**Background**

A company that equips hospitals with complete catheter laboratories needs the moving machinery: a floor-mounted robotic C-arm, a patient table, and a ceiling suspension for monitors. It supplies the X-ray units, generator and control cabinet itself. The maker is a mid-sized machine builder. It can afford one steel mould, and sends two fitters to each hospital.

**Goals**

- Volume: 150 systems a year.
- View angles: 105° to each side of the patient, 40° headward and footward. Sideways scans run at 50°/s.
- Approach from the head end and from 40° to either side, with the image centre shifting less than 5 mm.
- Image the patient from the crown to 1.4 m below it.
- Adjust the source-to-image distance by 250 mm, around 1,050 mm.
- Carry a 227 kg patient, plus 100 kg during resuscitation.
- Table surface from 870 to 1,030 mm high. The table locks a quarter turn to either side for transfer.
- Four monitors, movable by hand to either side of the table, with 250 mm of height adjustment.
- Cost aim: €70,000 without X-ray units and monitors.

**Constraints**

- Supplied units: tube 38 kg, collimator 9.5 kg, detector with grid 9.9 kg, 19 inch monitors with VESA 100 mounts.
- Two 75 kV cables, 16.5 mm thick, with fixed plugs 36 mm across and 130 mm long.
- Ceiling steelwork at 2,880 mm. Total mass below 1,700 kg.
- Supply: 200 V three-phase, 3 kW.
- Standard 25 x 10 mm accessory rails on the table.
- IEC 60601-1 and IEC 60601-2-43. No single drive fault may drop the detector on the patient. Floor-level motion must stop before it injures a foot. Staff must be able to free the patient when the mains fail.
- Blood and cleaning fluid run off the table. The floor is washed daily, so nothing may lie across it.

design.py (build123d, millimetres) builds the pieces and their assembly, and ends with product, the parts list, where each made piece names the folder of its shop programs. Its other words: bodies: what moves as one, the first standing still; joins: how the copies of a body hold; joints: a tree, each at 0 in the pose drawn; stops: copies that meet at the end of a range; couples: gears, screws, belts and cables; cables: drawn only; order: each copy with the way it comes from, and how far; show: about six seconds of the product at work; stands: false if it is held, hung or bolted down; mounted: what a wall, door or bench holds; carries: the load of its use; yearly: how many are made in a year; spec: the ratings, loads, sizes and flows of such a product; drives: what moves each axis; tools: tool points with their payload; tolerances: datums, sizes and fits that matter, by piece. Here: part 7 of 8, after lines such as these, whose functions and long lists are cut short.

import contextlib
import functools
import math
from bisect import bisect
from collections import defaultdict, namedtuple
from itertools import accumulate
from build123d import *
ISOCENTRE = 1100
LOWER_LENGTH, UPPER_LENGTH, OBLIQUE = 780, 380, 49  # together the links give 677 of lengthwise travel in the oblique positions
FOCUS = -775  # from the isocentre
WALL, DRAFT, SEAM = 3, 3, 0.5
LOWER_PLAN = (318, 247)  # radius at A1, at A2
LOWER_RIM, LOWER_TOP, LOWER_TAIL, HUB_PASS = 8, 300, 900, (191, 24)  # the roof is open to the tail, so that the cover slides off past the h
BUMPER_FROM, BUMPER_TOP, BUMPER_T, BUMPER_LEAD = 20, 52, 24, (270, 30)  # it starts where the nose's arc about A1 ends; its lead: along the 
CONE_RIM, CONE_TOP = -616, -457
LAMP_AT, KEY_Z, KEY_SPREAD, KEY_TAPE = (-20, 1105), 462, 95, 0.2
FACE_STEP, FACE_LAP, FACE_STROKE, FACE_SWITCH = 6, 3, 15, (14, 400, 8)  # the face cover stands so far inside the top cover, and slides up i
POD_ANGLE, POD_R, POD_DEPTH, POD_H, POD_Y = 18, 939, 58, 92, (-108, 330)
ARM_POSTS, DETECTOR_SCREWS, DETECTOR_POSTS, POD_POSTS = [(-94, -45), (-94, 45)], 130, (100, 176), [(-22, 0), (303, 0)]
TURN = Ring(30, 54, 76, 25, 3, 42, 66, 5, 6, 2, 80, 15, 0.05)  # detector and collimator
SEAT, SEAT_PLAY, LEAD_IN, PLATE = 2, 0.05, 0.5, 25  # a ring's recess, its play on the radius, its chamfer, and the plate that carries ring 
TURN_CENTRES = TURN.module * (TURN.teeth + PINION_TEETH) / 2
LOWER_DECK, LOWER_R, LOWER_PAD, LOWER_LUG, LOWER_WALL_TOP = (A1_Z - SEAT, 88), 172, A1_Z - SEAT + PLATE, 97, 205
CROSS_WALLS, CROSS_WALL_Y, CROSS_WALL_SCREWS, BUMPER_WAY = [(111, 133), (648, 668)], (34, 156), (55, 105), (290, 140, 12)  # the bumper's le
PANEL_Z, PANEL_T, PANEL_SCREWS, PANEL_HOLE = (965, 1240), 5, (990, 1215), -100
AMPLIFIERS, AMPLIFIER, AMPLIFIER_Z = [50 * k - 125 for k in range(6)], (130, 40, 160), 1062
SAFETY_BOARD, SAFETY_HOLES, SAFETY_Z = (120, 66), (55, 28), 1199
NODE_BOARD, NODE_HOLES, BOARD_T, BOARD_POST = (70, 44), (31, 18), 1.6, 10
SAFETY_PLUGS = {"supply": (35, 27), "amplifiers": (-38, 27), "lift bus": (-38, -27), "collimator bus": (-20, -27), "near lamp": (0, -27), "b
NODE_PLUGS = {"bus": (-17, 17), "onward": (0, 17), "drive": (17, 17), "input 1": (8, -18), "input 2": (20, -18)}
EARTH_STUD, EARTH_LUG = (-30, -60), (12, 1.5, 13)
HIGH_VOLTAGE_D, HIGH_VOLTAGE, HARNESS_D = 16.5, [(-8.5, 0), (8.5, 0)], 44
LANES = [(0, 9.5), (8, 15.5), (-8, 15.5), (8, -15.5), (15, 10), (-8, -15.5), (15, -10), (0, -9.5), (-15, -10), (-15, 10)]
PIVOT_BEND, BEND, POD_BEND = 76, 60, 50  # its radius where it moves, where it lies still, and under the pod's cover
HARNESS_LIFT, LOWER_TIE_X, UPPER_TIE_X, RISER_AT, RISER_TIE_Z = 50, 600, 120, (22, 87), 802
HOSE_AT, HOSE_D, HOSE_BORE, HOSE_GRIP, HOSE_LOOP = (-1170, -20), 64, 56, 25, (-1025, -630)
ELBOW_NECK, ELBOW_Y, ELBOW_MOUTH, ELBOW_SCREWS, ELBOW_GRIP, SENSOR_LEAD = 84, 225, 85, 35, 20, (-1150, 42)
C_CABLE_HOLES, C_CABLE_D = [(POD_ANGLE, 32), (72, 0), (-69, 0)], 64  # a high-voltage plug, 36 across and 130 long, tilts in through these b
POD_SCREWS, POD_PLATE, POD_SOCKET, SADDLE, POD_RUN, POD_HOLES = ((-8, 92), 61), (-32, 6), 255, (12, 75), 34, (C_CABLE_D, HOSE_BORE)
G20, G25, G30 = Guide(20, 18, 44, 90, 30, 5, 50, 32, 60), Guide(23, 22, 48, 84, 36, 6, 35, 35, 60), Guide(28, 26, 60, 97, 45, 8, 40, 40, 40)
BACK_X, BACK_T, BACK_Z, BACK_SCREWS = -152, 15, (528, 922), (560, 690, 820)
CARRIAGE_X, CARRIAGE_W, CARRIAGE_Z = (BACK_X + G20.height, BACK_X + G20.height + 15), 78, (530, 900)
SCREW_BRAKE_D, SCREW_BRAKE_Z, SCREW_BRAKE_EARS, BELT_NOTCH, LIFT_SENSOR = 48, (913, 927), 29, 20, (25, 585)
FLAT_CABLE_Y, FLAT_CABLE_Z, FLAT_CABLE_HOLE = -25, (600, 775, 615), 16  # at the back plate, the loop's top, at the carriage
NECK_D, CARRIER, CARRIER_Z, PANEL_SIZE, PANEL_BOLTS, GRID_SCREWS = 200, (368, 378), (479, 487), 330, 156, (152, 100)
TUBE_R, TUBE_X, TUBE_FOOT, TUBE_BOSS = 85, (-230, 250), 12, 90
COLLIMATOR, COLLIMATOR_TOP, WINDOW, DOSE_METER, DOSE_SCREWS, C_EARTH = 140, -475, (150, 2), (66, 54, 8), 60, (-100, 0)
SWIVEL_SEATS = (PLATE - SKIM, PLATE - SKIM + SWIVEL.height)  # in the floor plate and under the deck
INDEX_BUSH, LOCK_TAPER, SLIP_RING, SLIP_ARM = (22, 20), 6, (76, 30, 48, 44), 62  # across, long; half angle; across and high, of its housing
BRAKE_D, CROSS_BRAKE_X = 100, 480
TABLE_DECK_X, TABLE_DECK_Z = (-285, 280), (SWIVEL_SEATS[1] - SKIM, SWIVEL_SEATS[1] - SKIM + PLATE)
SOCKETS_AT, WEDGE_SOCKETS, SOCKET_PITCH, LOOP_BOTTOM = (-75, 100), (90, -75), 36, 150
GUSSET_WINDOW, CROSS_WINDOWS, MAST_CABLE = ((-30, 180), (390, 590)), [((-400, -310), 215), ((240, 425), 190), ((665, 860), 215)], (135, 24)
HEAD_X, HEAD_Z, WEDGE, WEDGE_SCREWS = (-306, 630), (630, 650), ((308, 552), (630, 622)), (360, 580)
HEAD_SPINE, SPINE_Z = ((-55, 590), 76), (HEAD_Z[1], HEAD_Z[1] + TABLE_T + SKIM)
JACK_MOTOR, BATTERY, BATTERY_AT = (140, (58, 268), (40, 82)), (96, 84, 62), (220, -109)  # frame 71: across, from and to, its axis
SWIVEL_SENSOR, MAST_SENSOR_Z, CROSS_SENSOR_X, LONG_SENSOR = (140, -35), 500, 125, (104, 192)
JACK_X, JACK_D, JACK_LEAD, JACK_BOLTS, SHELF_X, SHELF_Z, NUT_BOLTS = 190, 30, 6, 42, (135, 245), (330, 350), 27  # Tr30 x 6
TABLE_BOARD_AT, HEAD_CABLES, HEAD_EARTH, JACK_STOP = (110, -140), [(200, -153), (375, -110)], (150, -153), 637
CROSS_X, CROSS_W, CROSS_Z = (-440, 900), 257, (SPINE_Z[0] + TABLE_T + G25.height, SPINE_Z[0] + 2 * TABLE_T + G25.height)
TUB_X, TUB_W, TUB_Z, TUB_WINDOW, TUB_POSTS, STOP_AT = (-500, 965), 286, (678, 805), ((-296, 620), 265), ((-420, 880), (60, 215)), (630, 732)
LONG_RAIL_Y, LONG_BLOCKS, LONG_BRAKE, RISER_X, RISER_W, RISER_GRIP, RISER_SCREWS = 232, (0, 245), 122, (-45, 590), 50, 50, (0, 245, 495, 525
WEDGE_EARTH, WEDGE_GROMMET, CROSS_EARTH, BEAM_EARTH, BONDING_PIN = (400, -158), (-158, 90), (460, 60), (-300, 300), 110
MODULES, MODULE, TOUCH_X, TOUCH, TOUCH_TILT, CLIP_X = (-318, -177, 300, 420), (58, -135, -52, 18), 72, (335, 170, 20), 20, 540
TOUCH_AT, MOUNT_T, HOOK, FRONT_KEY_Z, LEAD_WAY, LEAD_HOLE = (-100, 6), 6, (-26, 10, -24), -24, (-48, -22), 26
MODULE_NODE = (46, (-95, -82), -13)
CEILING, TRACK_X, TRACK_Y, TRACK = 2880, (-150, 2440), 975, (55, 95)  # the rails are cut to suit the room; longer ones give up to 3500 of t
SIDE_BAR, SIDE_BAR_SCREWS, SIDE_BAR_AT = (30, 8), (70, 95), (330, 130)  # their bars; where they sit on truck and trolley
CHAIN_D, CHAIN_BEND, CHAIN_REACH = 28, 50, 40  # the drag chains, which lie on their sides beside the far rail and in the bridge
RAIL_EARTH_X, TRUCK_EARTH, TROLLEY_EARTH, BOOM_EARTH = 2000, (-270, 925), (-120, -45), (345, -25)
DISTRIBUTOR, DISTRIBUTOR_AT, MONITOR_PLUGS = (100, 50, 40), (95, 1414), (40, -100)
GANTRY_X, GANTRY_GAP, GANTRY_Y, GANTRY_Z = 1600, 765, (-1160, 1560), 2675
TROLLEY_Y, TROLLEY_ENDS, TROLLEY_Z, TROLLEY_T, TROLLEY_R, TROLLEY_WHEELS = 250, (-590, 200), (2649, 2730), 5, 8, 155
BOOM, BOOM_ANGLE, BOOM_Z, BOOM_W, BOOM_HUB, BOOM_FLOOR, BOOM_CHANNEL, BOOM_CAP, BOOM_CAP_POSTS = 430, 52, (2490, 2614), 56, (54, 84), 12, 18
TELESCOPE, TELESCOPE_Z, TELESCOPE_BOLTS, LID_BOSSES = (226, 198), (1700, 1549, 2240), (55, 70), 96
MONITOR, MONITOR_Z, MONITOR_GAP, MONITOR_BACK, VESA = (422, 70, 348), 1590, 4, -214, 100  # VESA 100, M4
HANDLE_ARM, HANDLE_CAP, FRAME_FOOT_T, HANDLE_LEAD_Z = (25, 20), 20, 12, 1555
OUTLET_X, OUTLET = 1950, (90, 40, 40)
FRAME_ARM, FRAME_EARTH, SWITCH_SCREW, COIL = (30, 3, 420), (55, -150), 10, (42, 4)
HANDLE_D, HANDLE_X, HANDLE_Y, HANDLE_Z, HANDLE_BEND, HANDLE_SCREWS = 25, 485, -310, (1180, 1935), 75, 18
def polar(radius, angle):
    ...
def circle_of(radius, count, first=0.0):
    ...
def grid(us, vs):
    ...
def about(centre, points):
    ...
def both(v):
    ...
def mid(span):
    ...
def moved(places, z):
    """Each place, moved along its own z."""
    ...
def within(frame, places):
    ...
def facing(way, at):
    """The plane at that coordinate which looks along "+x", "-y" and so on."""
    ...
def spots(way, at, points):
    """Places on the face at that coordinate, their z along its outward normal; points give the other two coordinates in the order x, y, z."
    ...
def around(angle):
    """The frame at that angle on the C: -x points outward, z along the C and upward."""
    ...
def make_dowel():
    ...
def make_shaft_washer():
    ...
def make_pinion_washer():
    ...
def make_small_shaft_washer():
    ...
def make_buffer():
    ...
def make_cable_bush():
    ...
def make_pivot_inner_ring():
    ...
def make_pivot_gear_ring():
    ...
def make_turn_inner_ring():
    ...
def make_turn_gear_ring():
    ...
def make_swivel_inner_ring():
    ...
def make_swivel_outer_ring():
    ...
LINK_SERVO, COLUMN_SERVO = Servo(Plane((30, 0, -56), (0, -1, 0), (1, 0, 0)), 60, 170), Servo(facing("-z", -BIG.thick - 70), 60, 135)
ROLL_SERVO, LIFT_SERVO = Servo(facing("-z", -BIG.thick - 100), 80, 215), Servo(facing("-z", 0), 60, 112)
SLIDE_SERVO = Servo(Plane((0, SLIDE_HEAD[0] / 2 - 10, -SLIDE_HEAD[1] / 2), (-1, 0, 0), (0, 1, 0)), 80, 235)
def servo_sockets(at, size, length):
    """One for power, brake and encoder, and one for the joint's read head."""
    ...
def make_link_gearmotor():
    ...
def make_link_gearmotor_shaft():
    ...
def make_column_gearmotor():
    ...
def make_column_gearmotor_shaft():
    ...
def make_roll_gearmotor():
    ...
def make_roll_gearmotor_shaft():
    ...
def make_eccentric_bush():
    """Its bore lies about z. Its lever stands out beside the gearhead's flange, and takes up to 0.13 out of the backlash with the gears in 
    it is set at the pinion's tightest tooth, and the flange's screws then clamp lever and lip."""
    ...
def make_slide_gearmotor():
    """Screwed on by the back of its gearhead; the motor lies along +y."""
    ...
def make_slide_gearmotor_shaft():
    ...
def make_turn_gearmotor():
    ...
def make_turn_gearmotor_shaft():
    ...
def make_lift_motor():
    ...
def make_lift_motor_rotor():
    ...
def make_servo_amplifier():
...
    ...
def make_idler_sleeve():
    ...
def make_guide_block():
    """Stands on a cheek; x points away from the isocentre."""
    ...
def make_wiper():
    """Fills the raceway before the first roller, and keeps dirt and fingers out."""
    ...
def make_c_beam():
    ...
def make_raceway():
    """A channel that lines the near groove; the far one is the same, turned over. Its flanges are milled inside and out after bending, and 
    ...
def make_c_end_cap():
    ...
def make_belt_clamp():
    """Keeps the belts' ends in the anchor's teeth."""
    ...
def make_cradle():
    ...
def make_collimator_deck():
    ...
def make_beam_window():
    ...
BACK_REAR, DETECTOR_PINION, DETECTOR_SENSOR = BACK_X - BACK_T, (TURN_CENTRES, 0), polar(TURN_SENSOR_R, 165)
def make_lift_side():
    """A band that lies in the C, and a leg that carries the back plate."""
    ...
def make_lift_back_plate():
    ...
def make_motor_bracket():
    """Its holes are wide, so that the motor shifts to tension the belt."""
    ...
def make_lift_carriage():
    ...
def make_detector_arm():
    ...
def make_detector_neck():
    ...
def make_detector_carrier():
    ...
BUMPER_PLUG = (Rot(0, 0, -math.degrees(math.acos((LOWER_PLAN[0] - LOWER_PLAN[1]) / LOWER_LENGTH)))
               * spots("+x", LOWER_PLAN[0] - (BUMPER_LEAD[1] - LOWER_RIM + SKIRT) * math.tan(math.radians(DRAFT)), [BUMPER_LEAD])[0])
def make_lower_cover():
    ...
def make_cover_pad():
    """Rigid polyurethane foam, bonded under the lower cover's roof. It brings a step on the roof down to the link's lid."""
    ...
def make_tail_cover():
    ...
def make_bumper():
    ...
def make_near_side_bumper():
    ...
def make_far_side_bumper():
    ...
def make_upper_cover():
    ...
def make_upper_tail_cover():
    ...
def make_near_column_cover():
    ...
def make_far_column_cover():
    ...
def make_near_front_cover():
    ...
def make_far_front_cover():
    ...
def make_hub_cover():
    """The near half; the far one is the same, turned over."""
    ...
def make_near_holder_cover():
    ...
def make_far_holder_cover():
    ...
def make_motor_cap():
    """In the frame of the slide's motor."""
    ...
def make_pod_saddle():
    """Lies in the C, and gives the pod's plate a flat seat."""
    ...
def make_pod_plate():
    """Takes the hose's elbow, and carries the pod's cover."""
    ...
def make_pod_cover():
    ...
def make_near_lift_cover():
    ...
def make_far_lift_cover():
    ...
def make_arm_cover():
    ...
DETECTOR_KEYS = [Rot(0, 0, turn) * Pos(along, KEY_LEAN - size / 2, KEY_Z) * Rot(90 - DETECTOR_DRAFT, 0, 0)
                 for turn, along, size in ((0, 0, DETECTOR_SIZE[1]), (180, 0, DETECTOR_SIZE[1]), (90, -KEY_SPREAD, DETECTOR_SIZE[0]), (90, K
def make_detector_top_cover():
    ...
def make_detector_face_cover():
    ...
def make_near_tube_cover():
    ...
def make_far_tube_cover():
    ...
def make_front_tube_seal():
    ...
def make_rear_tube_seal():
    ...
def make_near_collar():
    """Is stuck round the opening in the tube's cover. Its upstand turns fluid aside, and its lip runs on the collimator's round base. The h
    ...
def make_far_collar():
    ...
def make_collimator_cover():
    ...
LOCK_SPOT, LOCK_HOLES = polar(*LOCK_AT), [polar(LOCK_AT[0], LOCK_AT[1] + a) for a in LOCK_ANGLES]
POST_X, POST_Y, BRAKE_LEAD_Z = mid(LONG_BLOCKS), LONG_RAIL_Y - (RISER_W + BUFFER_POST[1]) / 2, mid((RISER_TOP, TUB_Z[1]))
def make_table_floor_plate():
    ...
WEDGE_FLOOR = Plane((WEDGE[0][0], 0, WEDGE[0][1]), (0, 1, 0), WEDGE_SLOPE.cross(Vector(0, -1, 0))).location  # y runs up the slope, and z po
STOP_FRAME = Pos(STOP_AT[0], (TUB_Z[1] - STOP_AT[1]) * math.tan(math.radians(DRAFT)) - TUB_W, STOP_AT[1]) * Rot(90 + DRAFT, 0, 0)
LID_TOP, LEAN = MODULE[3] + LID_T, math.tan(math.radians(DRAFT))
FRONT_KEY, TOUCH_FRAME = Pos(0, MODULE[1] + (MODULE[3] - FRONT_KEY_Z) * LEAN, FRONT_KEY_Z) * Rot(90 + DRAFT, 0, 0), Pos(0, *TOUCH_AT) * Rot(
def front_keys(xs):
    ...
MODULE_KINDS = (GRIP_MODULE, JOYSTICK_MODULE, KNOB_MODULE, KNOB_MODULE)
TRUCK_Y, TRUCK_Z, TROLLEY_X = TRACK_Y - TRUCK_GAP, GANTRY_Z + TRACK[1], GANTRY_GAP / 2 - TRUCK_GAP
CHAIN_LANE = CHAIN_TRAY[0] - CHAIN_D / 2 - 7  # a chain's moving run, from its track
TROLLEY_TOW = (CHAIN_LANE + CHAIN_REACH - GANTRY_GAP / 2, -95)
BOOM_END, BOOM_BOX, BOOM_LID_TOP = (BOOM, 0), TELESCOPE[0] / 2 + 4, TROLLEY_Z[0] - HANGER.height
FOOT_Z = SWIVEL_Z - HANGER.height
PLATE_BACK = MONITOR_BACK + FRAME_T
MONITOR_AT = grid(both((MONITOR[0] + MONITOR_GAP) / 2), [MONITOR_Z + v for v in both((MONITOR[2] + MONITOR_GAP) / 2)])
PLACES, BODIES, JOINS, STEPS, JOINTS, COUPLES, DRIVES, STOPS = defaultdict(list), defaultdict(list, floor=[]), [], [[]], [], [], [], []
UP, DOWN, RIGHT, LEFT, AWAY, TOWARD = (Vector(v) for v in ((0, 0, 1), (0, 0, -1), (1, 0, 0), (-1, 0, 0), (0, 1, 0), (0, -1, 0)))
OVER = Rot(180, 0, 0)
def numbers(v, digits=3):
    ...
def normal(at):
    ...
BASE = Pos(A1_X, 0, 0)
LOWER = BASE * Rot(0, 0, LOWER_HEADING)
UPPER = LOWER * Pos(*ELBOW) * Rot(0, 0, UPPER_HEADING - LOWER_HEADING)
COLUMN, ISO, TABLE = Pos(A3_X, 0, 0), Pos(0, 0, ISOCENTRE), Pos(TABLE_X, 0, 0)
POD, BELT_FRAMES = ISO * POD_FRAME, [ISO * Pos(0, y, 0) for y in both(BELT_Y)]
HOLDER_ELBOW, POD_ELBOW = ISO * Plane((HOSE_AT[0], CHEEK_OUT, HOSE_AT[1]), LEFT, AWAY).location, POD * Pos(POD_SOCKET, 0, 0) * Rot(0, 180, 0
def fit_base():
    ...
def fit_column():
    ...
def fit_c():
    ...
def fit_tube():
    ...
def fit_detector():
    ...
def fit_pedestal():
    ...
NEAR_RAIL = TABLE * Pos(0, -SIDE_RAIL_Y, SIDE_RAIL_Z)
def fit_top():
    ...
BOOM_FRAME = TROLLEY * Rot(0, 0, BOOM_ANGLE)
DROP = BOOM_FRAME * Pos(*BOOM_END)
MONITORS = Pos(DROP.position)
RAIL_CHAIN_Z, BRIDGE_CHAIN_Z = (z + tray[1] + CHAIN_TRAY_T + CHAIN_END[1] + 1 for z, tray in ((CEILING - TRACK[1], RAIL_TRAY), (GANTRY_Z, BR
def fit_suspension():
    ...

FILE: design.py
for fit in (fit_base, fit_column, fit_c, fit_tube, fit_detector, fit_pedestal, fit_top, fit_suspension):
    fit()


# A corner is a body and a point; a station also has the way that the cable runs there.

CABLES = []
BLACK, WHITE, ORANGE, BLUE, GREEN = "black rubber", "white plastic", "orange plastic", "blue plastic", "green plastic"


def on(body, frame, *points):
    return [(body, (frame * Pos(*p)).position) for p in points]


def out(body, plug, run):
    return on(body, plug, (0, 0, 0), (0, 0, run))


def into(body, plug, run):
    return out(body, plug, run)[::-1]


def route(radius, corners):
    """Stations along straight runs between corners, with a bend of that radius at each."""
    ways = [(b - a).normalized() for (_, a), (_, b) in zip(corners, corners[1:])]
    stations = [(*corners[0], ways[0])]
    for (body, at), a, b in zip(corners[1:], ways, ways[1:]):
        reach = radius * math.tan(math.radians(a.get_angle(b)) / 2)
        stations += [(body, at - a * reach, a), (body, at + b * reach, b)]
    return stations + [(*corners[-1], ways[-1])]


def leaves(body, plug):
    return [(body, plug.position, normal(plug))]


def enters(body, plug):
    return [(body, plug.position, -normal(plug))]


def cable(d, finish, stations):
    """A sharp bend within one body gets a station at its crown."""
    kept = stations[:1]
    for body, q, b in stations[1:]:
        before, p, a = kept[-1]
        if (chord := (q - p).length) > 0.5:
            if body == before and (turn := a.get_angle(b)) > 50:
                kept.append((body, (p + q) / 2 + (a - b).normalized() * chord / 2 * math.tan(math.radians(turn / 4)), ((q - p) * 6 - (a + b) * chord).normalized()))
            kept.append((body, q, b))
    CABLES.append({"d": d, "finish": finish, "through": [[body, numbers(at, 2), numbers(way, 4)] for body, at, way in kept]})


def lead(d, finish, *corners):
    cable(d, finish, route(3.5 * d, [corner for run in corners for corner in run]))


def lane(place, sections, skip=0):
    """One of the cables that lie about a bundle's middle, through its sections but the first so many."""
    u, v = place
    before, stations = sections[0][0][2], []
    across = Plane((0, 0, 0), z_dir=before).x_dir if abs(before.Z) < 0.9 else RIGHT
    for n, section in enumerate(sections):
        for body, at, way in section:
            if before.cross(way).length > 1e-6:
                across = across.rotate(Axis((0, 0, 0), before.cross(way)), before.get_angle(way))
            if (body, at, way) == HOSE[3]:  # from here the high-voltage pair lies flat to the pod's bends
                across = way.cross(AWAY)
            before = way
            stations += [(body, at + across * u + way.cross(across) * v, way)] * (n >= skip)
    return stations


def sockets(name, k, motor):
    return within(PLACES[name][k], servo_sockets(*motor))


def plugs(name, k, places):
    return {use: PLACES[name][k] * Pos(*at, BOARD_T) for use, at in places.items()}


def tail(name, k):
    """The plug of a read head or a limit switch."""
    return PLACES[name][k] * Pos(0, 0, BARRELS[name][1])


COLUMN_LUG, C_LUG, DECK_LUG, HEAD_LUG, WEDGE_LUG, CROSS_LUG, BEAM_LUG, RAIL_LUG, TRUCK_LUG, TROLLEY_LUG, BOOM_LUG, FRAME_LUG = (
    at * Pos(-EARTH_LUG[0], 0, EARTH_LUG[2]) for at in PLACES["Earth lug"])


A1_SOCKETS, A2_SOCKETS, A3_SOCKETS = sockets("Link gearmotor", 0, LINK_SERVO), sockets("Link gearmotor", 1, LINK_SERVO), sockets("Column gearmotor", 0, COLUMN_SERVO)
ROLL_SOCKETS, SLIDE_SOCKETS, LIFT_SOCKETS = sockets("Roll gearmotor", 0, ROLL_SERVO), sockets("Slide gearmotor", 0, SLIDE_SERVO), sockets("Lift motor", 0, LIFT_SERVO)
SAFETY, (COLLIMATOR_NODE, LIFT_NODE, TABLE_NODE) = plugs("Safety board", 0, SAFETY_PLUGS), (plugs("Node board", k, NODE_PLUGS) for k in range(3))


def amplifier(k, way, x, z):
    """A terminal, at x from the panel and z from the amplifier's middle."""
    return COLUMN * Pos(PANEL_BACK - x, AMPLIFIERS[k], AMPLIFIER_Z + z) * facing(way, 0).location


def along_c(end):
    """From the pod through the hollow of the C, and inward through the hole at that angle."""
    radius, way = POD_R + POD_BEND + BEND - POD_RUN, math.copysign(1, end - POD_ANGLE)
    lead_in = math.degrees((BEND + 3) / radius) * way
    at = lambda r, angle, y: ("C", (ISO * around(angle) * Pos(-r, y, 0)).position)
    tangent = lambda angle: normal(around(angle)) * way
    angles = [POD_ANGLE + lead_in + (end - POD_ANGLE - 2 * lead_in) * k / 4 for k in range(5)]
    return [(*at(radius, a, C_CABLE_HOLES[0][1] * (k == 0)), tangent(a)) for k, a in enumerate(angles)] + [(*at(radius - BEND, end, 0), Plane(around(end)).x_dir)]


# The harness, in sections from the floor to the C. Its cables bear 180 degrees of twist a metre. It is clamped only at the floor and in the column, 1.8 m apart,
# where it is twisted by the C's heading alone; the roll's 120 degrees fall on the next 0.9 m. It lies in a braided sleeve, which is left off
LOWER_RUN = LOWER_DECK[1] + HARNESS_LIFT
ELBOW_END, POD_END = HOLDER_ELBOW * MOUTH, POD_ELBOW * MOUTH
HOSE = [*leaves("holder", ELBOW_END * Pos(0, 0, ELBOW_MOUTH)), ("holder", (ISO * Pos(HOSE_AT[0], ELBOW_Y, HOSE_LOOP[1] + HOSE_LOOP[0] - HOSE_AT[0])).position, DOWN),
        ("holder", (ISO * Pos(HOSE_LOOP[0], ELBOW_Y + 15, HOSE_LOOP[1])).position, RIGHT), ("C", (ISO * Pos(2 * HOSE_LOOP[0] - HOSE_AT[0] - 10, POD_SOCKET, HOSE_LOOP[1] + 160)).position, UP),
        ("C", (ISO * Pos(-1015, POD_SOCKET, 70)).position, Vector(-0.3, 0, 1).normalized()), *enters("C", POD_END * Pos(0, 0, ELBOW_MOUTH))]
HARNESS = [
    route(PIVOT_BEND, on("floor", BASE, (0, 0, PLATE - SEAT + GLAND)) + on("lower link", LOWER, (0, 0, LOWER_RUN), (540, 0, LOWER_RUN))),
    route(PIVOT_BEND, on("lower link", LOWER, (540, 0, LOWER_RUN), (*ELBOW, LOWER_RUN)) + on("upper link", UPPER, (0, 0, UPPER_RUN), (*WRIST, UPPER_RUN)) + on("column", COLUMN, (0, 0, 600))),
    route(PIVOT_BEND, on("column", COLUMN, (0, 0, 600), (0, 0, 630), (*RISER_AT, 770), (*RISER_AT, 810))),
    route(PIVOT_BEND, on("column", COLUMN, (*RISER_AT, 810), (*RISER_AT, 940), (RISER_AT[0], 0, ISOCENTRE), (130, 0, ISOCENTRE))),
    route(PIVOT_BEND, on("column", COLUMN, (130, 0, ISOCENTRE)) + on("holder", ISO, (-1270, 0, 0))),
    route(BEND, on("holder", ISO, (-1270, 0, 0), (-1245, 0, 0), (HOSE_AT[0], 0, HOSE_AT[1])) + out("holder", ELBOW_END, ELBOW_MOUTH)) + HOSE
    + route(BEND, into("C", POD_END, ELBOW_MOUTH) + on("C", POD, (POD_SOCKET, 0, POD_RUN - POD_BEND)))
    + route(POD_BEND, on("C", POD, (POD_SOCKET, 0, POD_RUN - POD_BEND), (POD_SOCKET, 0, POD_RUN), (C_CABLE_HOLES[0][1], 0, POD_RUN), (C_CABLE_HOLES[0][1], 0, POD_RUN - POD_BEND))),
]
TO_TUBE, TO_DETECTOR = HARNESS + [along_c(C_CABLE_HOLES[2][0])], HARNESS + [along_c(C_CABLE_HOLES[1][0])]

def wire_stand():
    under = lambda k, x=AMPLIFIER[0] + 4: amplifier(k, "-z", x, -AMPLIFIER[2] / 2)
    top = lambda k, x: amplifier(k, "+z", x, AMPLIFIER[2] / 2)
    column = lambda *points: on("column", COLUMN, *points)
    lower = lambda *points: on("lower link", LOWER, *points)
    c = lambda *points: on("C", ISO, *points)
    port = lambda y, z: ISO * spots("-x", TUBE_X[0] - 14, [(y, FOCUS + z)])[0]
    through_panel = lambda dy, dz: column((-100, PANEL_HOLE + dy, SAFETY_Z + dz), (-195 - dz, PANEL_HOLE + dy, SAFETY_Z + dz))
    cable(HOSE_D, WHITE, HOSE)

    # From the floor: high voltage for anode and cathode, anode drive, coolant, the detector's fibre, supply, 24 V with the stop loop, and earth
    for place in HIGH_VOLTAGE:
        cable(HIGH_VOLTAGE_D, BLACK, lane(place, TO_TUBE) + enters("C", port(math.copysign(24, place[0]), -15)))
    for k, finish, y in ((0, BLACK, 0), (1, BLUE, 24), (2, BLUE, -24)):
        cable(8, finish, lane(LANES[k], TO_TUBE) + enters("C", port(y, 28)))
    cable(8, BLACK, lane(LANES[5], HARNESS[:3]) + route(30, column((-10, AMPLIFIERS[5], 900), (-45, AMPLIFIERS[5], 935)) + into("column", under(5, 60), 47)))
    cable(6, BLACK, lane(LANES[6], HARNESS[:3]) + route(24, column((-20, 90, 960), (-40, 60, 1150)) + through_panel(4, -5) + into("column", SAFETY["supply"], 36)))
    cable(5, GREEN, lane(LANES[8], HARNESS[:2]) + route(20, column((-8, -14, 640), (-12, -22, 675)) + into("column", COLUMN_LUG, 104)))
    cable(5, GREEN, leaves("column", COLUMN_LUG) + lane(LANES[8], TO_TUBE, 2)[3:] + route(18, c((-290, 60, -775), (-250, 90, -735), (-165, 70, -645)) + into("C", C_LUG, 20)))
    for k in range(5):
        lead(6, BLACK, out("column", top(k, 90 + k % 2 * 20), 22), into("column", top(k + 1, 90 + k % 2 * 20), 22))
    lead(5, BLACK, out("column", SAFETY["amplifiers"], 48), into("column", top(5, 60), 45))

    # Amplifiers to motors
    from_lower = lambda k: route(30, column((-10, AMPLIFIERS[k], 870), (-45, AMPLIFIERS[k], 905)) + into("column", under(k), 77))
    to_hub = lambda k: route(28, out("column", under(k), 34) + column((-100, AMPLIFIERS[k], 948), (-60, AMPLIFIERS[k] / 2, ISOCENTRE - 25), (0, AMPLIFIERS[k] / 2, ISOCENTRE - 25)))
    cable(8, ORANGE, leaves("lower link", A1_SOCKETS[1]) + lane(LANES[7], HARNESS[:3], 1) + from_lower(4))
    cable(8, ORANGE, route(28, out("lower link", A2_SOCKETS[1], 35) + lower((345, -26, LOWER_RUN), (480, -26, LOWER_RUN))) + lane(LANES[3], HARNESS[:3], 1) + from_lower(5))
    lead(8, ORANGE, out("column", under(3), 32), column((-250, 58, 915), (-250, 58, 822)), into("column", A3_SOCKETS[1], 25 + 8))
    lead(8, ORANGE, out("column", under(0), 70), into("column", ROLL_SOCKETS[0], 39))
    cable(8, ORANGE, to_hub(1) + lane(LANES[3], HARNESS[:5], 4)
          + route(30, on("holder", ISO, (-1215, -35, 8), (-1185, -62, 8)) + on("holder", ISO * MOTOR_FRAME, (-16, -62, 0), (-16, -62, 316)) + into("holder", SLIDE_SOCKETS[1], 34)))
    cable(7, ORANGE, to_hub(2) + lane(LANES[7], TO_DETECTOR, 4) + route(24, c((-280, 0, 850), (-280, 0, 730)) + into("C", LIFT_SOCKETS[0], 30)))
    lead(3, BLACK, c((BACK_REAR, SCREW_BRAKE_EARS - 7, BACK_Z[1] + 1.5), (-188, 30, 915), (-188, 66, 905), (-188, 66, 742)), into("C", LIFT_SOCKETS[1] * Pos(0, 4), 18))

    # Each read head joins the encoder bus at the nearest motor, but the collimator's at its node board
    lead(4, BLACK, out("lower link", tail("Read head", 0), 22), into("lower link", A2_SOCKETS[0], 60))
    lead(4, BLACK, out("lower link", tail("Read head", 1), 20), into("lower link", A1_SOCKETS[0], 60))
    lead(4, BLACK, out("column", tail("Read head", 2), 100), column((-219, 70, 812)), into("column", A3_SOCKETS[0], 25))
    lead(4, BLACK, out("column", tail("Read head", 3), 245), column((-312, 0, 1190), (-315, 0, 950)), into("column", ROLL_SOCKETS[1], 34))
    lead(3, BLACK, out("holder", tail("Read head", 4), 13), on("holder", ISO, (SENSOR_LEAD[0], CHEEK_OUT + 18, SENSOR_LEAD[1]), (SENSOR_LEAD[0], -62, SENSOR_LEAD[1])),
         on("holder", ISO * MOTOR_FRAME, (16, -62, 0), (16, -62, 305)), into("holder", SLIDE_SOCKETS[0], 23))
    lead(3, BLACK, out("C", tail("Read head", 5), 6), c((0, -146, -735), (-10, -146, -640)), into("C", COLLIMATOR_NODE["drive"] * Pos(-4, 0), 13))
    lead(3, BLACK, out("C", tail("Read head", 6), 24), c((-235, 25, 610), (-235, 25, 720)), into("C", LIFT_SOCKETS[1] * Pos(0, -4), 25))
    lead(3, BLACK, out("carriage", tail("Read head", 7), 18), on("carriage", ISO, (40, 34, 601), (55, 0, 598), (TURN_CENTRES - 21, 0, 598)))

    # Safety board: lamps, fan, and the bumper's three lengths in a row
    for k, use in enumerate(("near lamp", "far lamp")):
        lamp, y = PLACES["Status lamp"][k] * OVER, (2 * k - 1) * 180
        lead(3, BLACK, out("column", SAFETY[use], 36), column((-200, y, 1172), (-170, y, LAMP_AT[1] + 20)), into("column", lamp, 55))
    lead(3, BLACK, out("column", SAFETY["fan"], 30), column((-190, 170, 1200), (-178, 185, 1060)), into("column", PLACES["Filter fan"][0] * Pos(-40, -40, -VENT_DEPTH["Filter fan"]) * OVER, 16))
    x, z, _ = BUMPER_WAY
    start = route(11, out("lower link", LOWER * BUMPER_PLUG * OVER, 90) + lower((x, -200, z), (x, -40, z), (x + 40, -20, 170), (440, -20, 170)))
    cable(3, BLACK, start + lane(LANES[9], HARNESS[:3], 1) + route(11, column((-28, 90, 960), (-48, 60, 1150)) + through_panel(-5, -5) + into("column", SAFETY["bumper"], 20)))
    for way in (-1, 1):
        seam = math.degrees(math.acos((LOWER_TAIL - LOWER_LENGTH) / (r := LOWER_PLAN[1] + BUMPER_T / 2)))
        lead(3, BLACK, lower(*((*about(ELBOW, [polar(r, way * (seam + a))])[0], BUMPER_LEAD[1]) for a in both(0.5))))

    # 24 V, the steppers' switched 24 V and the bus to the node boards
    for k, use, dz, way, node in ((5, "lift bus", 7, TO_DETECTOR, route(20, c((-268, -28, 850), (-268, -28, 700)) + into("C", LIFT_NODE["bus"], 60))),
                                  (6, "collimator bus", 2, TO_TUBE, route(18, c((-290, -60, -775), (-250, -90, -735), (-130, -100, -650)) + into("C", COLLIMATOR_NODE["bus"], 20)))):
        start = route(18, out("column", SAFETY[use], 22 + dz) + through_panel(dz - 7, dz)[::-1] + column((0, PANEL_HOLE + dz - 7, SAFETY_Z + dz), (25, -45, 1135 + dz)))
        cable(5, BLACK, start + lane(LANES[k], way, 4) + node)

    # Collimator: its two leads lie in a slack loop, 100 longer than its quarter turn takes
    lead(4, BLACK, out("C", COLLIMATOR_NODE["drive"], 14), c((140, -96, -648), (140, TURN_CENTRES, -650), (140, TURN_CENTRES, -725), (21, TURN_CENTRES, -725)))
    for d, use, rise, (x, y), z, angle in ((4, "onward", 21, (150, -108), -632, -50), (3, "input 1", 15, (172, -122), -638, -58)):
        plug = ISO * Rot(0, 0, angle) * spots("+x", TURN.outer, [(0, z)])[0]
        lead(d, BLACK, out("C", COLLIMATOR_NODE[use], rise), c((x, y, z), (x, -70, z)), into("collimator", plug, 24))
    lead(3, BLACK, out("C", COLLIMATOR_NODE["input 2"], 12), c((20, -148, -641.4), (20, -148, FOCUS), (20, -TUBE_R, FOCUS)))
    for x in both(2):
        lead(2, BLACK, on("collimator", ISO, (x, 65, COLLIMATOR_TOP), (x, 65, COLLIMATOR_TOP + 7), (x, DOSE_METER[1], COLLIMATOR_TOP + 7)))
    lead(4, BLACK, on("collimator", ISO, (0, -63, COLLIMATOR_TOP), (0, -63, CONE_TOP - WALL - 1)))

    # Detector: four flat cables lie in a loop between the back plate and the carriage
    (fixed, crown, moving), rear, front = FLAT_CABLE_Z, BACK_X + 4, CARRIAGE_X[0] - 4
    loop = lambda y: route(10.5, c((BACK_REAR - 12, y, fixed), (rear, y, fixed), (rear, y, crown)) + on("carriage", ISO, (front, y, crown), (front, y, moving), (-60, y, moving)))
    panel = lambda x, y: ISO * Pos(x, y, PANEL_FACE + 45)
    down = lambda y: route(12, on("carriage", ISO, (-30, y, moving), (0, y, moving)) + into("detector", panel(0, y), 40))
    cable(3, BLUE, lane(LANES[4], TO_DETECTOR) + route(20, c((-275, -45, 850), (-275, -45, 660), (-230, FLAT_CABLE_Y - 4.8, fixed), (-200, FLAT_CABLE_Y - 4.8, fixed))) + loop(FLAT_CABLE_Y - 4.8) + down(-8))
    for use, y, end in (("onward", 1.6, down(0)), ("drive", 4.8, route(12, on("carriage", ISO, (-30, -15, moving), (20, 22, moving), (45, 0, 590), (TURN_CENTRES - 21, 0, 590))))):
        cable(3, BLACK, route(11, out("C", LIFT_NODE[use], 22) + c((-200, FLAT_CABLE_Y + y, fixed + 30), (-200, FLAT_CABLE_Y + y, fixed), (BACK_REAR - 12, FLAT_CABLE_Y + y, fixed))) + loop(FLAT_CABLE_Y + y) + end)
    for k, use in enumerate(("input 1", "input 2")):
        lead(3, BLACK, out("C", tail("Limit switch", k), 11 + 21 * k), c((BACK_REAR - 14, 42, 572), (BACK_REAR - 24, 42, 622), (-215, 12, 637)) * (1 - k), into("C", LIFT_NODE[use], 38 - 16 * k))
    # The four switches behind the face cover lie in a row in the stop loop; the foil's lead has a bight for the cover's stroke
    (x, y), r, z, lane_y = DETECTOR_POSTS, FACE_SWITCH[0] / 2, KEY_Z + 8, FLAT_CABLE_Y - 1.6
    detector = lambda *points: on("detector", ISO, *points)
    start = route(14, out("column", SAFETY["guard"], 18) + through_panel(6, 5)[::-1] + column((0, PANEL_HOLE + 6, SAFETY_Z + 5), (25, -45, 1128)))
    cable(3, BLACK, start + lane(LANES[9], TO_DETECTOR, 4) + route(20, c((-262, -38, 850), (-262, -38, 660), (-230, lane_y, fixed), (-200, lane_y, fixed))) + loop(lane_y)
          + route(11, on("carriage", ISO, (-30, lane_y, moving), (-8, -4, moving)) + detector((-8, -4, z), (x, y - 50, z), (x, y - r, z))))
    for ends in (((x - r, y), (r - x, y)), ((-x, y - r), (-x, r - y)), ((r - x, -y), (x - r, -y))):
        lead(3, BLACK, detector(*((*at, z) for at in ends)))
    lead(3, BLACK, on("detector face", ISO, (0, 160, FACE_INSIDE + 1), (0, 178, FACE_INSIDE + 12)), detector((-45, 178, PANEL_FACE + 5), (0, 182, PANEL_FACE + 32), (0, PANEL_SIZE / 2, PANEL_FACE + 32)))
    for key in within(ISO, moved(DETECTOR_KEYS, KEY_TAPE)):
        inside = (key * Pos(0, 0, -55)).position
        lead(3, BLACK, out("detector", key * OVER, 55), on("detector", panel(inside.X, inside.Y), (0, 0, 0)))


def wire_table():
    deck = TABLE_DECK_Z[1]
    pedestal, head, cross = (functools.partial(on, body, TABLE) for body in ("pedestal", "table head", "cross slide"))
    rotor = lambda k: pedestal((*LANES[k], SWIVEL_SEATS[0] + SLIP_RING[3]))
    rise = lambda k, z: pedestal((*LANES[k], z))
    battery = lambda y: TABLE * Pos(BATTERY_AT[0] - BATTERY[0] / 2 + 12, BATTERY_AT[1] + y, deck + BATTERY[2])
    d, (flange, _), (y, z) = JACK_MOTOR
    terminals = TABLE * spots("-y", y - d / 2 - 25, [(JACK_X - flange - 55, deck + z)])[0]
    lead(7, ORANGE, rotor(7), rise(7, deck + 14), pedestal((10, -88, deck + 30)), into("pedestal", terminals, 35))
    lead(5, BLACK, rotor(3), rise(3, deck + 14), pedestal((40, -62, deck + 22), (150, -100, deck + 40), (150, -100, deck + 84)), into("pedestal", battery(15), 22))
    lead(5, BLACK, out("pedestal", battery(-10), 22), into("pedestal", TABLE_NODE["bus"], 60))
    lead(5, GREEN, rotor(8), rise(8, deck + 14), pedestal((-22, -45, deck + 36)), into("pedestal", DECK_LUG, 22))
    base_sockets, wedge_sockets = PLACES["Socket panel"]
    lead(5, BLACK, out("pedestal", TABLE_NODE["onward"], 20), pedestal((150, -59, deck + 24), (255, -59, deck + 14)), into("pedestal", base_sockets * Pos(SOCKET_PITCH, 0, -5) * OVER, 10))
    in_mast = [(tail("Table limit switch", 0), TABLE_NODE["input 1"]), (tail("Table limit switch", 1), TABLE_NODE["input 2"]), (tail("Long read head", 0), TABLE_NODE["onward"] * Pos(-3, 0))]
    for k, (start, end) in enumerate(in_mast):
        y, z, low = 6 * k - 6, MAST_CABLE[0], deck + 4
        under_slider = pedestal((-208 - 15 * k, y, z), (-140, y, z), (-140, y - 22, low), (-72, y - 22, low), (-60, -72 + y, low + 14), (62, -105 + y, low + 25))
        lead(3, BLACK, out("pedestal", start, 21 + 15 * k), under_slider, into("pedestal", end, 16 + 5 * k))
    lead(3, BLACK, out("pedestal", tail("Read head", 8), 14), into("pedestal", TABLE_NODE["onward"] * Pos(-1, 0), 30))
    lead(4, BLACK, pedestal((LOCK_SPOT[0] + 25, LOCK_SPOT[1], deck + 20), (276, LOCK_SPOT[1], deck + 40), (276, -60, deck + 75), (200, -150, deck + 75)), into("pedestal", TABLE_NODE["drive"] * Pos(3, 0), 40))

    # A serpentine beside the gusset rises with the head plate: to the three brakes, the stop button, the wedge's sockets, both slides' read heads and the earth stud
    ((x, y), down), gap = HEAD_CABLES, mid((SPINE_Z[1], CROSS_Z[0]))
    serpentine = [route(30, pedestal((100, y, deck + 80), (100, y, deck + 115), (-200, y, 220), (-200, y, 305)) + head((x, y, 345), (x, y, HEAD_Z[0])))]
    runs = [lane(place, serpentine) for place in circle_of(6, 9)]
    bight = lambda y: head((x + 55, 130, gap)) + cross((340, 130, gap), (370, y, gap), (370, y, CROSS_Z[1] + 20))
    to_wedge = lambda u: head((down[0], down[1] + u, gap), (down[0], down[1] + u, HEAD_Z[0])) + into("table head", wedge_sockets * Pos(u, 0, -5) * OVER, 25)
    from_node = lambda use, u: leaves("pedestal", TABLE_NODE[use] * Pos(u, 0))
    round_rib = lambda k: pedestal((66, -108 + 2 * k, deck + 40), (86 + 3 * k, y, deck + 40), (86 + 3 * k, y, deck + 58))
    stop_loop = lambda k: route(14, rotor(k) + rise(k, deck + 12) + pedestal((LANES[k][0], -70, deck + 20)) + round_rib(k))
    ways = [(from_node("drive", 0), head((390, -20, gap), (CROSS_BRAKE_X - BRAKE_D / 2, 0, gap))), (from_node("onward", 3), to_wedge(-3)), (stop_loop(5), to_wedge(3)),
            (stop_loop(6), bight(-30) + cross((STOP_AT[0], -150, CROSS_Z[1] + 12)) + into("cross slide", TABLE * STOP_FRAME * Pos(0, 0, -32) * OVER, 25)),
            (from_node("onward", 1), bight(30) + cross((190, 90, CROSS_Z[1] + 40), (LONG_SENSOR[0], 120, CROSS_Z[1] + 8)) + into("cross slide", tail("Read head", 9), 41))]
    ways += [(from_node("drive", 1.5 * way - 4), bight(12 * way) + cross((POST_X, 130 * way, BRAKE_LEAD_Z), (POST_X, (LONG_RAIL_Y - G25.block_w / 2) * way, BRAKE_LEAD_Z))) for way in (-1, 1)]
    for run, (start, end) in zip(runs, ways):
        cable(4, BLACK, start + run + route(14, [run[-1][:2], ("table head", run[-1][1] + UP * (gap - HEAD_Z[0]))] + end))
    cable(4, BLACK, from_node("onward", 5) + runs[-2][:-1] + route(14, head((x, y, 520), (x, y, 560), (CROSS_SENSOR_X, y, 560)) + into("table head", tail("Long read head", 1), 74)))
    cable(4, GREEN, route(14, out("pedestal", DECK_LUG, 26) + round_rib(3)) + runs[-1][:-1] + enters("table head", HEAD_LUG))
    lead(4, GREEN, out("table head", WEDGE_LUG, 16), head((*down, HEAD_Z[0] - 29), (*down, gap), (300, -60, gap)), bight(45), into("cross slide", CROSS_LUG, 22))

    # Tableside controls: three leads run through the modules and the clip, and hang in a loop that leads up to the wedge's sockets
    rail = functools.partial(on, "tabletop", NEAR_RAIL)
    back = NEAR_RAIL * Pos(TOUCH_X, 0, 0) * TOUCH_FRAME * Pos(-110, 25, 0) * OVER
    ways, (link_y, link_z), (_, (node_front, node_back), node_top) = about(LEAD_WAY, [polar(6, a) for a in (-30, 210, 90)]), about(LEAD_WAY, [polar(9.6, 150)])[0], MODULE_NODE
    from_node = lambda x, y, z: rail((x, node_back, z), (x, y, z))
    starts = [from_node(MODULES[0] - 20, *ways[0]), out("tabletop", back, 28) + rail((TOUCH_X - 50, *ways[1])), from_node(MODULES[2] - 20, *ways[2])]

    def hang(drop, y, socket):
        near, far = (Vector(at.position.X, at.position.Y, LOOP_BOTTOM) for at in (NEAR_RAIL * Pos(drop, y, 0), socket * Pos(0, 0, 90)))
        r = (far - near).length / 2
        return [("tabletop", near + UP * r, DOWN), ("table head", (near + far) / 2, (far - near).normalized()), ("table head", far + UP * r, UP)] + enters("table head", socket)

    for k, (start, (y, z)) in enumerate(zip(starts, ways)):
        drop = CLIP_X + 50 + 12 * k
        cable(10, WHITE, route(34, start + rail((drop, y, z), (drop, y, z - 60))) + hang(drop, y, wedge_sockets * Pos((k - 1) * SOCKET_PITCH, 0, 16)))
    # The top's earth lead hangs beside them, in a white sheath
    drop, y = CLIP_X + 86, LEAD_WAY[0]
    cable(4, WHITE, route(14, out("tabletop", BEAM_LUG, 18) + rail((drop, y, -62), (drop, y, -100))) + hang(drop, y, TABLE * WEDGE_FLOOR * Pos(*WEDGE_GROMMET)) + enters("table head", WEDGE_LUG))
    for k, module in enumerate(MODULE_KINDS):
        for u, v in about((MODULES[k], 0), module.places):
            if v < node_front:
                lead(3, BLACK, rail((u, v, LID_TOP - 32), (u, v, FRONT_KEY_Z), (u, node_front, FRONT_KEY_Z)))
            else:
                lead(4, BLACK, rail((u, node_back - 2, LID_TOP - 32), (u, node_back - 2, node_top)))
        for at in front_keys(module.key_places):
            key = (Pos(MODULES[k], 0, 0) * at * Pos(0, 0, -32)).position
            lead(4, BLACK, rail(key, (key.X, node_front, key.Z)))
        if k % 2:
            lead(4, BLACK, from_node(MODULES[k - 1] + 25, link_y, link_z), from_node(MODULES[k] - 25, link_y, link_z)[::-1])


def wire_suspension():
    """A mains cord, four video cables and three thin leads lie in a drag chain beside the far rail and in another between the bridge's beams, whose bores they fill to 36 %.
    They run through the boom, and coil down the telescope."""
    outer, tow, over = TRACK_Y + TRACK[0] + CHAIN_LANE, GANTRY_X - SIDE_BAR_AT[0], BRIDGE_CHAIN_Z + 4
    moving, towed = GANTRY_X + TROLLEY_TOW[0] - CHAIN_REACH, TROLLEY_Y + TROLLEY_TOW[1]
    inner, fixed = outer - 2 * CHAIN_BEND, moving - 2 * CHAIN_BEND
    world = lambda body, *points: on(body, Pos(), *points)
    chains = [route(CHAIN_BEND, world("floor", (835, inner, RAIL_CHAIN_Z), (570, inner, RAIL_CHAIN_Z)) + world("bridge", (570, outer, RAIL_CHAIN_Z), (tow - 15, outer, RAIL_CHAIN_Z))),
              route(CHAIN_BEND, world("bridge", (fixed, 100, BRIDGE_CHAIN_Z), (fixed, -510, BRIDGE_CHAIN_Z)) + world("trolley", (moving, -510, BRIDGE_CHAIN_Z), (moving, towed - 15, BRIDGE_CHAIN_Z)))]
    for chain in chains:
        cable(CHAIN_D, BLACK, chain)
    floor, lip, outlet = BOOM_Z[0] + BOOM_FLOOR + 40, RAIL_CHAIN_Z + 6, CEILING - OUTLET[2] / 2
    (r, turns), high, low = COIL, BOOM_Z[0] - 70, TELESCOPE_Z[1] + 70
    helix = lambda t: (DROP * Pos(*polar(r * math.sin(math.pi * t), 360 * turns * t), high + (low - high) * t)).position
    coil = [("boom" if t < 0.5 else "telescope", helix(t), (helix(t + 0.001) - helix(t)).normalized()) for t in (k / turns / 4 for k in range(1, 4 * turns))]
    way = [route(30, world("floor", (OUTLET_X - OUTLET[0], inner, outlet), (1830, inner, outlet), (1770, inner, RAIL_CHAIN_Z), (1700, inner, RAIL_CHAIN_Z))) + chains[0]
           + route(30, world("bridge", (tow + 15, outer, RAIL_CHAIN_Z), (tow + 55, outer, lip), (tow + 55, outer + 90, lip), (fixed, outer + 90, BRIDGE_CHAIN_Z), (fixed, 900, BRIDGE_CHAIN_Z))),
           route(30, world("bridge", (fixed, 780, BRIDGE_CHAIN_Z), (fixed, 700, BRIDGE_CHAIN_Z))) + chains[1]
           + route(30, world("trolley", (moving, towed + 15, BRIDGE_CHAIN_Z), (moving, towed + 50, over), (moving, TROLLEY_Y, over), (moving + 45, TROLLEY_Y, over))),
           route(30, world("trolley", (GANTRY_X - 60, TROLLEY_Y, over), (GANTRY_X, TROLLEY_Y, over)) + on("boom", BOOM_FRAME, (0, 0, floor), (280, 0, floor))),
           route(30, on("boom", BOOM_FRAME, (BOOM - 32, 0, floor), (*BOOM_END, floor), (*BOOM_END, BOOM_Z[0] - 50))),
           coil + route(30, on("telescope", DROP, (0, 0, TELESCOPE_Z[1] + 40)) + on("monitors", MONITORS, (0, 0, FOOT_Z - FRAME_FOOT_T - 5)))]
    frame = functools.partial(on, "monitors", MONITORS)
    videos, (rocker, column, bond) = ([polar(6.6, a) for a in angles] for angles in ((0, 56, 152, 248), (104, 200, 304)))

    def branch(d, run, corners):
        """Leaves the bundle at the run's end."""
        body, at, heading = run[-1]
        return run + route(3.5 * d, [(body, at), (body, at + heading * 28), *corners])

    def merge(d, corners, run):
        """Joins the bundle at the run's start."""
        body, at, heading = run[0]
        return route(3.5 * d, [*corners, (body, at - heading * 18), (body, at)]) + run

    (long, wide, deep), (beside, below), box = DISTRIBUTOR, MONITOR_PLUGS, PLACES["Mains distributor"][0]
    inlet = MONITORS * Pos(DISTRIBUTOR_AT[0], PLATE_BACK + deep / 2, DISTRIBUTOR_AT[1] + wide / 2)
    cable(7, WHITE, branch(7, lane((0, 0), way), frame((DISTRIBUTOR_AT[0], -130, FOOT_Z - 35)) + into("monitors", inlet, 30)))
    for k, (x, z) in enumerate(MONITOR_AT):
        video, mains = within(MONITORS, spots("+y", MONITOR_BACK, grid((x, x + math.copysign(beside, x)), [z + below])))
        cable(6, WHITE, branch(6, lane(videos[k], way), frame((x * 0.7, -110, FOOT_Z - 45 - 7 * (k % 2))) + into("monitors", video, 45)))
        lead(6, WHITE, out("monitors", box * Pos(long * (k - 1.5) / 4.5, 0, deep), 30 + 7 * k), frame((x + math.copysign(beside, x), -135 + 7 * k, DISTRIBUTOR_AT[1])) * (k % 2), into("monitors", mains, 60))
    cable(4, WHITE, branch(4, lane(rocker, way), frame((110, -120, FOOT_Z - 45), (HANDLE_X, MONITOR_BACK + 25, HANDLE_LEAD_Z), (HANDLE_X, HANDLE_Y, HANDLE_LEAD_Z), (HANDLE_X, HANDLE_Y, HANDLE_Z[1] - 20))))
    cable(4, WHITE, branch(4, lane(column, way[:4]), into("boom", DROP * Pos(60, 0, BOOM_Z[0] - 25) * OVER, 50)))

    # The earth lead goes from lug to lug: bridge, trolley, boom and monitor frame. The far rail has a lead of its own
    lead(4, GREEN, world("floor", (OUTLET_X, inner + 10, outlet), (OUTLET_X + 20, inner + 10, outlet)), into("floor", RAIL_LUG, 22))
    cable(4, GREEN, branch(4, lane(bond, way[:1]), world("bridge", (fixed + 30, TRUCK_EARTH[1] - 60, TRUCK_Z + 42)) + into("bridge", TRUCK_LUG, 26)))
    lugs = [("bridge", TRUCK_LUG), ("trolley", TROLLEY_LUG), ("boom", BOOM_LUG), ("monitors", FRAME_LUG)]
    for start, end, (first, last) in zip(lugs, lugs[1:], ((1, 2), (2, 3), (3, 5))):
        cable(4, GREEN, branch(4, merge(4, out(*start, 32), lane(bond, way[:last], first)), into(*end, 22)))


for wire in (wire_stand, wire_table, wire_suspension):
    wire()


if __name__ == "__main__":
    assembly = Compound(children=[
        *[at * make_floor_plate() for at in PLACES["Floor plate"]],  # Floor plate
        *[at * make_floor_connector() for at in PLACES["Floor connector"]],  # Floor connector
        *[at * make_pivot_inner_ring() for at in PLACES["Pivot inner ring"]],  # Pivot inner ring
        *[at * make_pivot_gear_ring() for at in PLACES["Pivot gear ring"]],  # Pivot gear ring
        *[at * make_lower_link() for at in PLACES["Lower link"]],  # Lower link
        *[at * make_eccentric_bush() for at in PLACES["Eccentric bush"]],  # Eccentric bush
        *[at * make_link_gearmotor() for at in PLACES["Link gearmotor"]],  # Link gearmotor
        *[at * make_link_gearmotor_shaft() for at in PLACES["Link gearmotor shaft"]],  # Link gearmotor shaft
        *[at * make_pinion() for at in PLACES["Pinion"]],  # Pinion

        *[at * make_pinion_washer() for at in PLACES["Pinion washer"]],  # Pinion washer
        *[at * make_read_head() for at in PLACES["Read head"]],  # Read head
        *[at * make_sensor_nut() for at in PLACES["Sensor nut"]],  # Sensor nut
        *[at * make_harness_guide() for at in PLACES["Harness guide"]],  # Harness guide
        *[at * make_motor_bridge() for at in PLACES["Motor bridge"]],  # Motor bridge
        *[at * make_link_lid() for at in PLACES["Link lid"]],  # Link lid
        *[at * make_buffer() for at in PLACES["Buffer"]],  # Buffer
        *[at * make_lower_cover() for at in PLACES["Lower cover"]],  # Lower cover
        *[at * make_cover_pad() for at in PLACES["Cover pad"]],  # Cover pad
        *[at * make_near_side_bumper() for at in PLACES["Near side bumper"]],  # Near side bumper
        *[at * make_far_side_bumper() for at in PLACES["Far side bumper"]],  # Far side bumper
        *[at * make_tail_cover() for at in PLACES["Tail cover"]],  # Tail cover
        *[at * make_bumper() for at in PLACES["Bumper"]],  # Bumper
        *[at * make_upper_link() for at in PLACES["Upper link"]],  # Upper link
        *[at * make_upper_cover() for at in PLACES["Upper cover"]],  # Upper cover
        *[at * make_upper_tail_cover() for at in PLACES["Upper tail cover"]],  # Upper tail cover
        *[at * make_column_foot() for at in PLACES["Column foot"]],  # Column foot
        *[at * make_column_face() for at in PLACES["Column face"]],  # Column face
        *[at * make_column_side() for at in PLACES["Column side"]],  # Column side
        *[at * make_column_top() for at in PLACES["Column top"]],  # Column top
        *[at * make_earth_lug() for at in PLACES["Earth lug"]],  # Earth lug
        *[at * make_harness_clamp() for at in PLACES["Harness clamp"]],  # Harness clamp
        *[at * make_column_gearmotor() for at in PLACES["Column gearmotor"]],  # Column gearmotor
        *[at * make_column_gearmotor_shaft() for at in PLACES["Column gearmotor shaft"]],  # Column gearmotor shaft
        *[at * make_roll_gearmotor() for at in PLACES["Roll gearmotor"]],  # Roll gearmotor
        *[at * make_roll_gearmotor_shaft() for at in PLACES["Roll gearmotor shaft"]],  # Roll gearmotor shaft
        *[at * make_amplifier_panel() for at in PLACES["Amplifier panel"]],  # Amplifier panel
        *[at * make_cable_bush() for at in PLACES["Cable bush"]],  # Cable bush
        *[at * make_servo_amplifier() for at in PLACES["Servo amplifier"]],  # Servo amplifier
        *[at * make_safety_board() for at in PLACES["Safety board"]],  # Safety board
        *[at * make_near_front_cover() for at in PLACES["Near front cover"]],  # Near front cover
        *[at * make_far_front_cover() for at in PLACES["Far front cover"]],  # Far front cover
        *[at * make_near_column_cover() for at in PLACES["Near column cover"]],  # Near column cover
        *[at * make_status_lamp() for at in PLACES["Status lamp"]],  # Status lamp
        *[at * make_far_column_cover() for at in PLACES["Far column cover"]],  # Far column cover
        *[at * make_vent_filter() for at in PLACES["Vent filter"]],  # Vent filter
        *[at * make_filter_fan() for at in PLACES["Filter fan"]],  # Filter fan
        *[at * make_holder() for at in PLACES["Holder"]],  # Holder
        *[at * make_dowel() for at in PLACES["Dowel"]],  # Dowel
        *[at * make_far_cheek() for at in PLACES["Far cheek"]],  # Far cheek
        *[at * make_load_roller() for at in PLACES["Load roller"]],  # Load roller
        *[at * make_guide_block() for at in PLACES["Guide block"]],  # Guide block
        *[at * make_guide_roller() for at in PLACES["Guide roller"]],  # Guide roller
        *[at * make_wiper() for at in PLACES["Wiper"]],  # Wiper
        *[at * make_holder_tie() for at in PLACES["Holder tie"]],  # Holder tie
        *[at * make_slide_gearmotor() for at in PLACES["Slide gearmotor"]],  # Slide gearmotor
        *[at * make_slide_gearmotor_shaft() for at in PLACES["Slide gearmotor shaft"]],  # Slide gearmotor shaft
        *[at * make_shaft_washer() for at in PLACES["Shaft washer"]],  # Shaft washer
        *[at * make_slide_pulley() for at in PLACES["Slide pulley"]],  # Slide pulley
        *[at * make_idler_sleeve() for at in PLACES["Idler sleeve"]],  # Idler sleeve
        *[at * make_belt_idler() for at in PLACES["Belt idler"]],  # Belt idler
        *[at * make_slide_belt_loop() for at in PLACES["Slide belt loop"]],  # Slide belt loop
        *[at * make_c_beam() for at in PLACES["C beam"]],  # C beam
        *[at * make_raceway() for at in PLACES["Raceway"]],  # Raceway
        *[at * make_slide_scale() for at in PLACES["Slide scale"]],  # Slide scale
        *[at * make_belt_anchor() for at in PLACES["Belt anchor"]],  # Belt anchor
        *[at * make_slide_belt() for at in PLACES["Slide belt"]],  # Slide belt
        *[at * make_slide_belt_end() for at in PLACES["Slide belt end"]],  # Slide belt end
        *[at * make_belt_clamp() for at in PLACES["Belt clamp"]],  # Belt clamp
        *[at * make_c_end_cap() for at in PLACES["C end cap"]],  # C end cap
        *[at * make_near_cheek() for at in PLACES["Near cheek"]],  # Near cheek
        *[at * make_near_holder_cover() for at in PLACES["Near holder cover"]],  # Near holder cover
        *[at * make_far_holder_cover() for at in PLACES["Far holder cover"]],  # Far holder cover
        *[at * make_hub_cover() for at in PLACES["Hub cover"]],  # Hub cover
        *[at * make_motor_cap() for at in PLACES["Motor cap"]],  # Motor cap
        *[at * make_pod_saddle() for at in PLACES["Pod saddle"]],  # Pod saddle
        *[at * make_pod_plate() for at in PLACES["Pod plate"]],  # Pod plate
        *[at * make_hose_elbow() for at in PLACES["Hose elbow"]],  # Hose elbow
        *[at * make_hose_elbow_shell() for at in PLACES["Hose elbow shell"]],  # Hose elbow shell
        *[at * make_pod_cover() for at in PLACES["Pod cover"]],  # Pod cover
        *[at * make_cradle() for at in PLACES["Cradle"]],  # Cradle
        *[at * make_x_ray_tube() for at in PLACES["X-ray tube"]],  # X-ray tube
        *[at * make_turn_inner_ring() for at in PLACES["Turn inner ring"]],  # Turn inner ring
        *[at * make_turn_gear_ring() for at in PLACES["Turn gear ring"]],  # Turn gear ring
        *[at * make_collimator() for at in PLACES["Collimator"]],  # Collimator
        *[at * make_collimator_deck() for at in PLACES["Collimator deck"]],  # Collimator deck
        *[at * make_node_board() for at in PLACES["Node board"]],  # Node board
        *[at * make_turn_gearmotor() for at in PLACES["Turn gearmotor"]],  # Turn gearmotor
        *[at * make_turn_gearmotor_shaft() for at in PLACES["Turn gearmotor shaft"]],  # Turn gearmotor shaft
        *[at * make_small_pinion() for at in PLACES["Small pinion"]],  # Small pinion
        *[at * make_small_shaft_washer() for at in PLACES["Small shaft washer"]],  # Small shaft washer
        *[at * make_dose_meter() for at in PLACES["Dose meter"]],  # Dose meter
        *[at * make_near_tube_cover() for at in PLACES["Near tube cover"]],  # Near tube cover
        *[at * make_front_tube_seal() for at in PLACES["Front tube seal"]],  # Front tube seal
        *[at * make_rear_tube_seal() for at in PLACES["Rear tube seal"]],  # Rear tube seal
        *[at * make_near_collar() for at in PLACES["Near collar"]],  # Near collar
        *[at * make_far_tube_cover() for at in PLACES["Far tube cover"]],  # Far tube cover
        *[at * make_far_collar() for at in PLACES["Far collar"]],  # Far collar
        *[at * make_collimator_cover() for at in PLACES["Collimator cover"]],  # Collimator cover
        *[at * make_collimator_sensor() for at in PLACES["Collimator sensor"]],  # Collimator sensor
        *[at * make_beam_window() for at in PLACES["Beam window"]],  # Beam window
        *[at * make_lift_back_plate() for at in PLACES["Lift back plate"]],  # Lift back plate
        *[at * make_lift_rail() for at in PLACES["Lift rail"]],  # Lift rail
        *[at * make_lift_block() for at in PLACES["Lift block"]],  # Lift block
        *[at * make_screw_support() for at in PLACES["Screw support"]],  # Screw support
        *[at * make_ball_screw() for at in PLACES["Ball screw"]],  # Ball screw
        *[at * make_ball_nut() for at in PLACES["Ball nut"]],  # Ball nut
        *[at * make_lift_pulley() for at in PLACES["Lift pulley"]],  # Lift pulley
        *[at * make_motor_bracket() for at in PLACES["Motor bracket"]],  # Motor bracket
        *[at * make_lift_motor() for at in PLACES["Lift motor"]],  # Lift motor
        *[at * make_lift_motor_rotor() for at in PLACES["Lift motor rotor"]],  # Lift motor rotor
        *[at * make_limit_switch() for at in PLACES["Limit switch"]],  # Limit switch
        *[at * make_lift_belt() for at in PLACES["Lift belt"]],  # Lift belt
        *[at * make_screw_brake() for at in PLACES["Screw brake"]],  # Screw brake
        *[at * make_screw_brake_disc() for at in PLACES["Screw brake disc"]],  # Screw brake disc
        *[at * make_lift_carriage() for at in PLACES["Lift carriage"]],  # Lift carriage
        *[at * make_short_scale() for at in PLACES["Short scale"]],  # Short scale
        *[at * make_lift_side() for at in PLACES["Lift side"]],  # Lift side
        *[at * make_detector_arm() for at in PLACES["Detector arm"]],  # Detector arm
        *[at * make_arm_cover() for at in PLACES["Arm cover"]],  # Arm cover
        *[at * make_near_lift_cover() for at in PLACES["Near lift cover"]],  # Near lift cover
        *[at * make_far_lift_cover() for at in PLACES["Far lift cover"]],  # Far lift cover
        *[at * make_detector_carrier() for at in PLACES["Detector carrier"]],  # Detector carrier
        *[at * make_detector_top_cover() for at in PLACES["Detector top cover"]],  # Detector top cover
        *[at * make_detector_neck() for at in PLACES["Detector neck"]],  # Detector neck
        *[at * make_detector_key() for at in PLACES["Detector key"]],  # Detector key
        *[at * make_flat_panel() for at in PLACES["Flat panel"]],  # Flat panel
        *[at * make_grid() for at in PLACES["Grid"]],  # Grid
        *[at * make_collision_switch() for at in PLACES["Collision switch"]],  # Collision switch
        *[at * make_collision_plunger() for at in PLACES["Collision plunger"]],  # Collision plunger
        *[at * make_detector_face_cover() for at in PLACES["Detector face cover"]],  # Detector face cover
        *[at * make_collision_sensor() for at in PLACES["Collision sensor"]],  # Collision sensor
        *[at * make_table_floor_plate() for at in PLACES["Table floor plate"]],  # Table floor plate
        *[at * make_slip_ring() for at in PLACES["Slip ring"]],  # Slip ring
        *[at * make_slip_ring_rotor() for at in PLACES["Slip ring rotor"]],  # Slip ring rotor
        *[at * make_index_bush() for at in PLACES["Index bush"]],  # Index bush
        *[at * make_swivel_inner_ring() for at in PLACES["Swivel inner ring"]],  # Swivel inner ring
        *[at * make_swivel_outer_ring() for at in PLACES["Swivel outer ring"]],  # Swivel outer ring
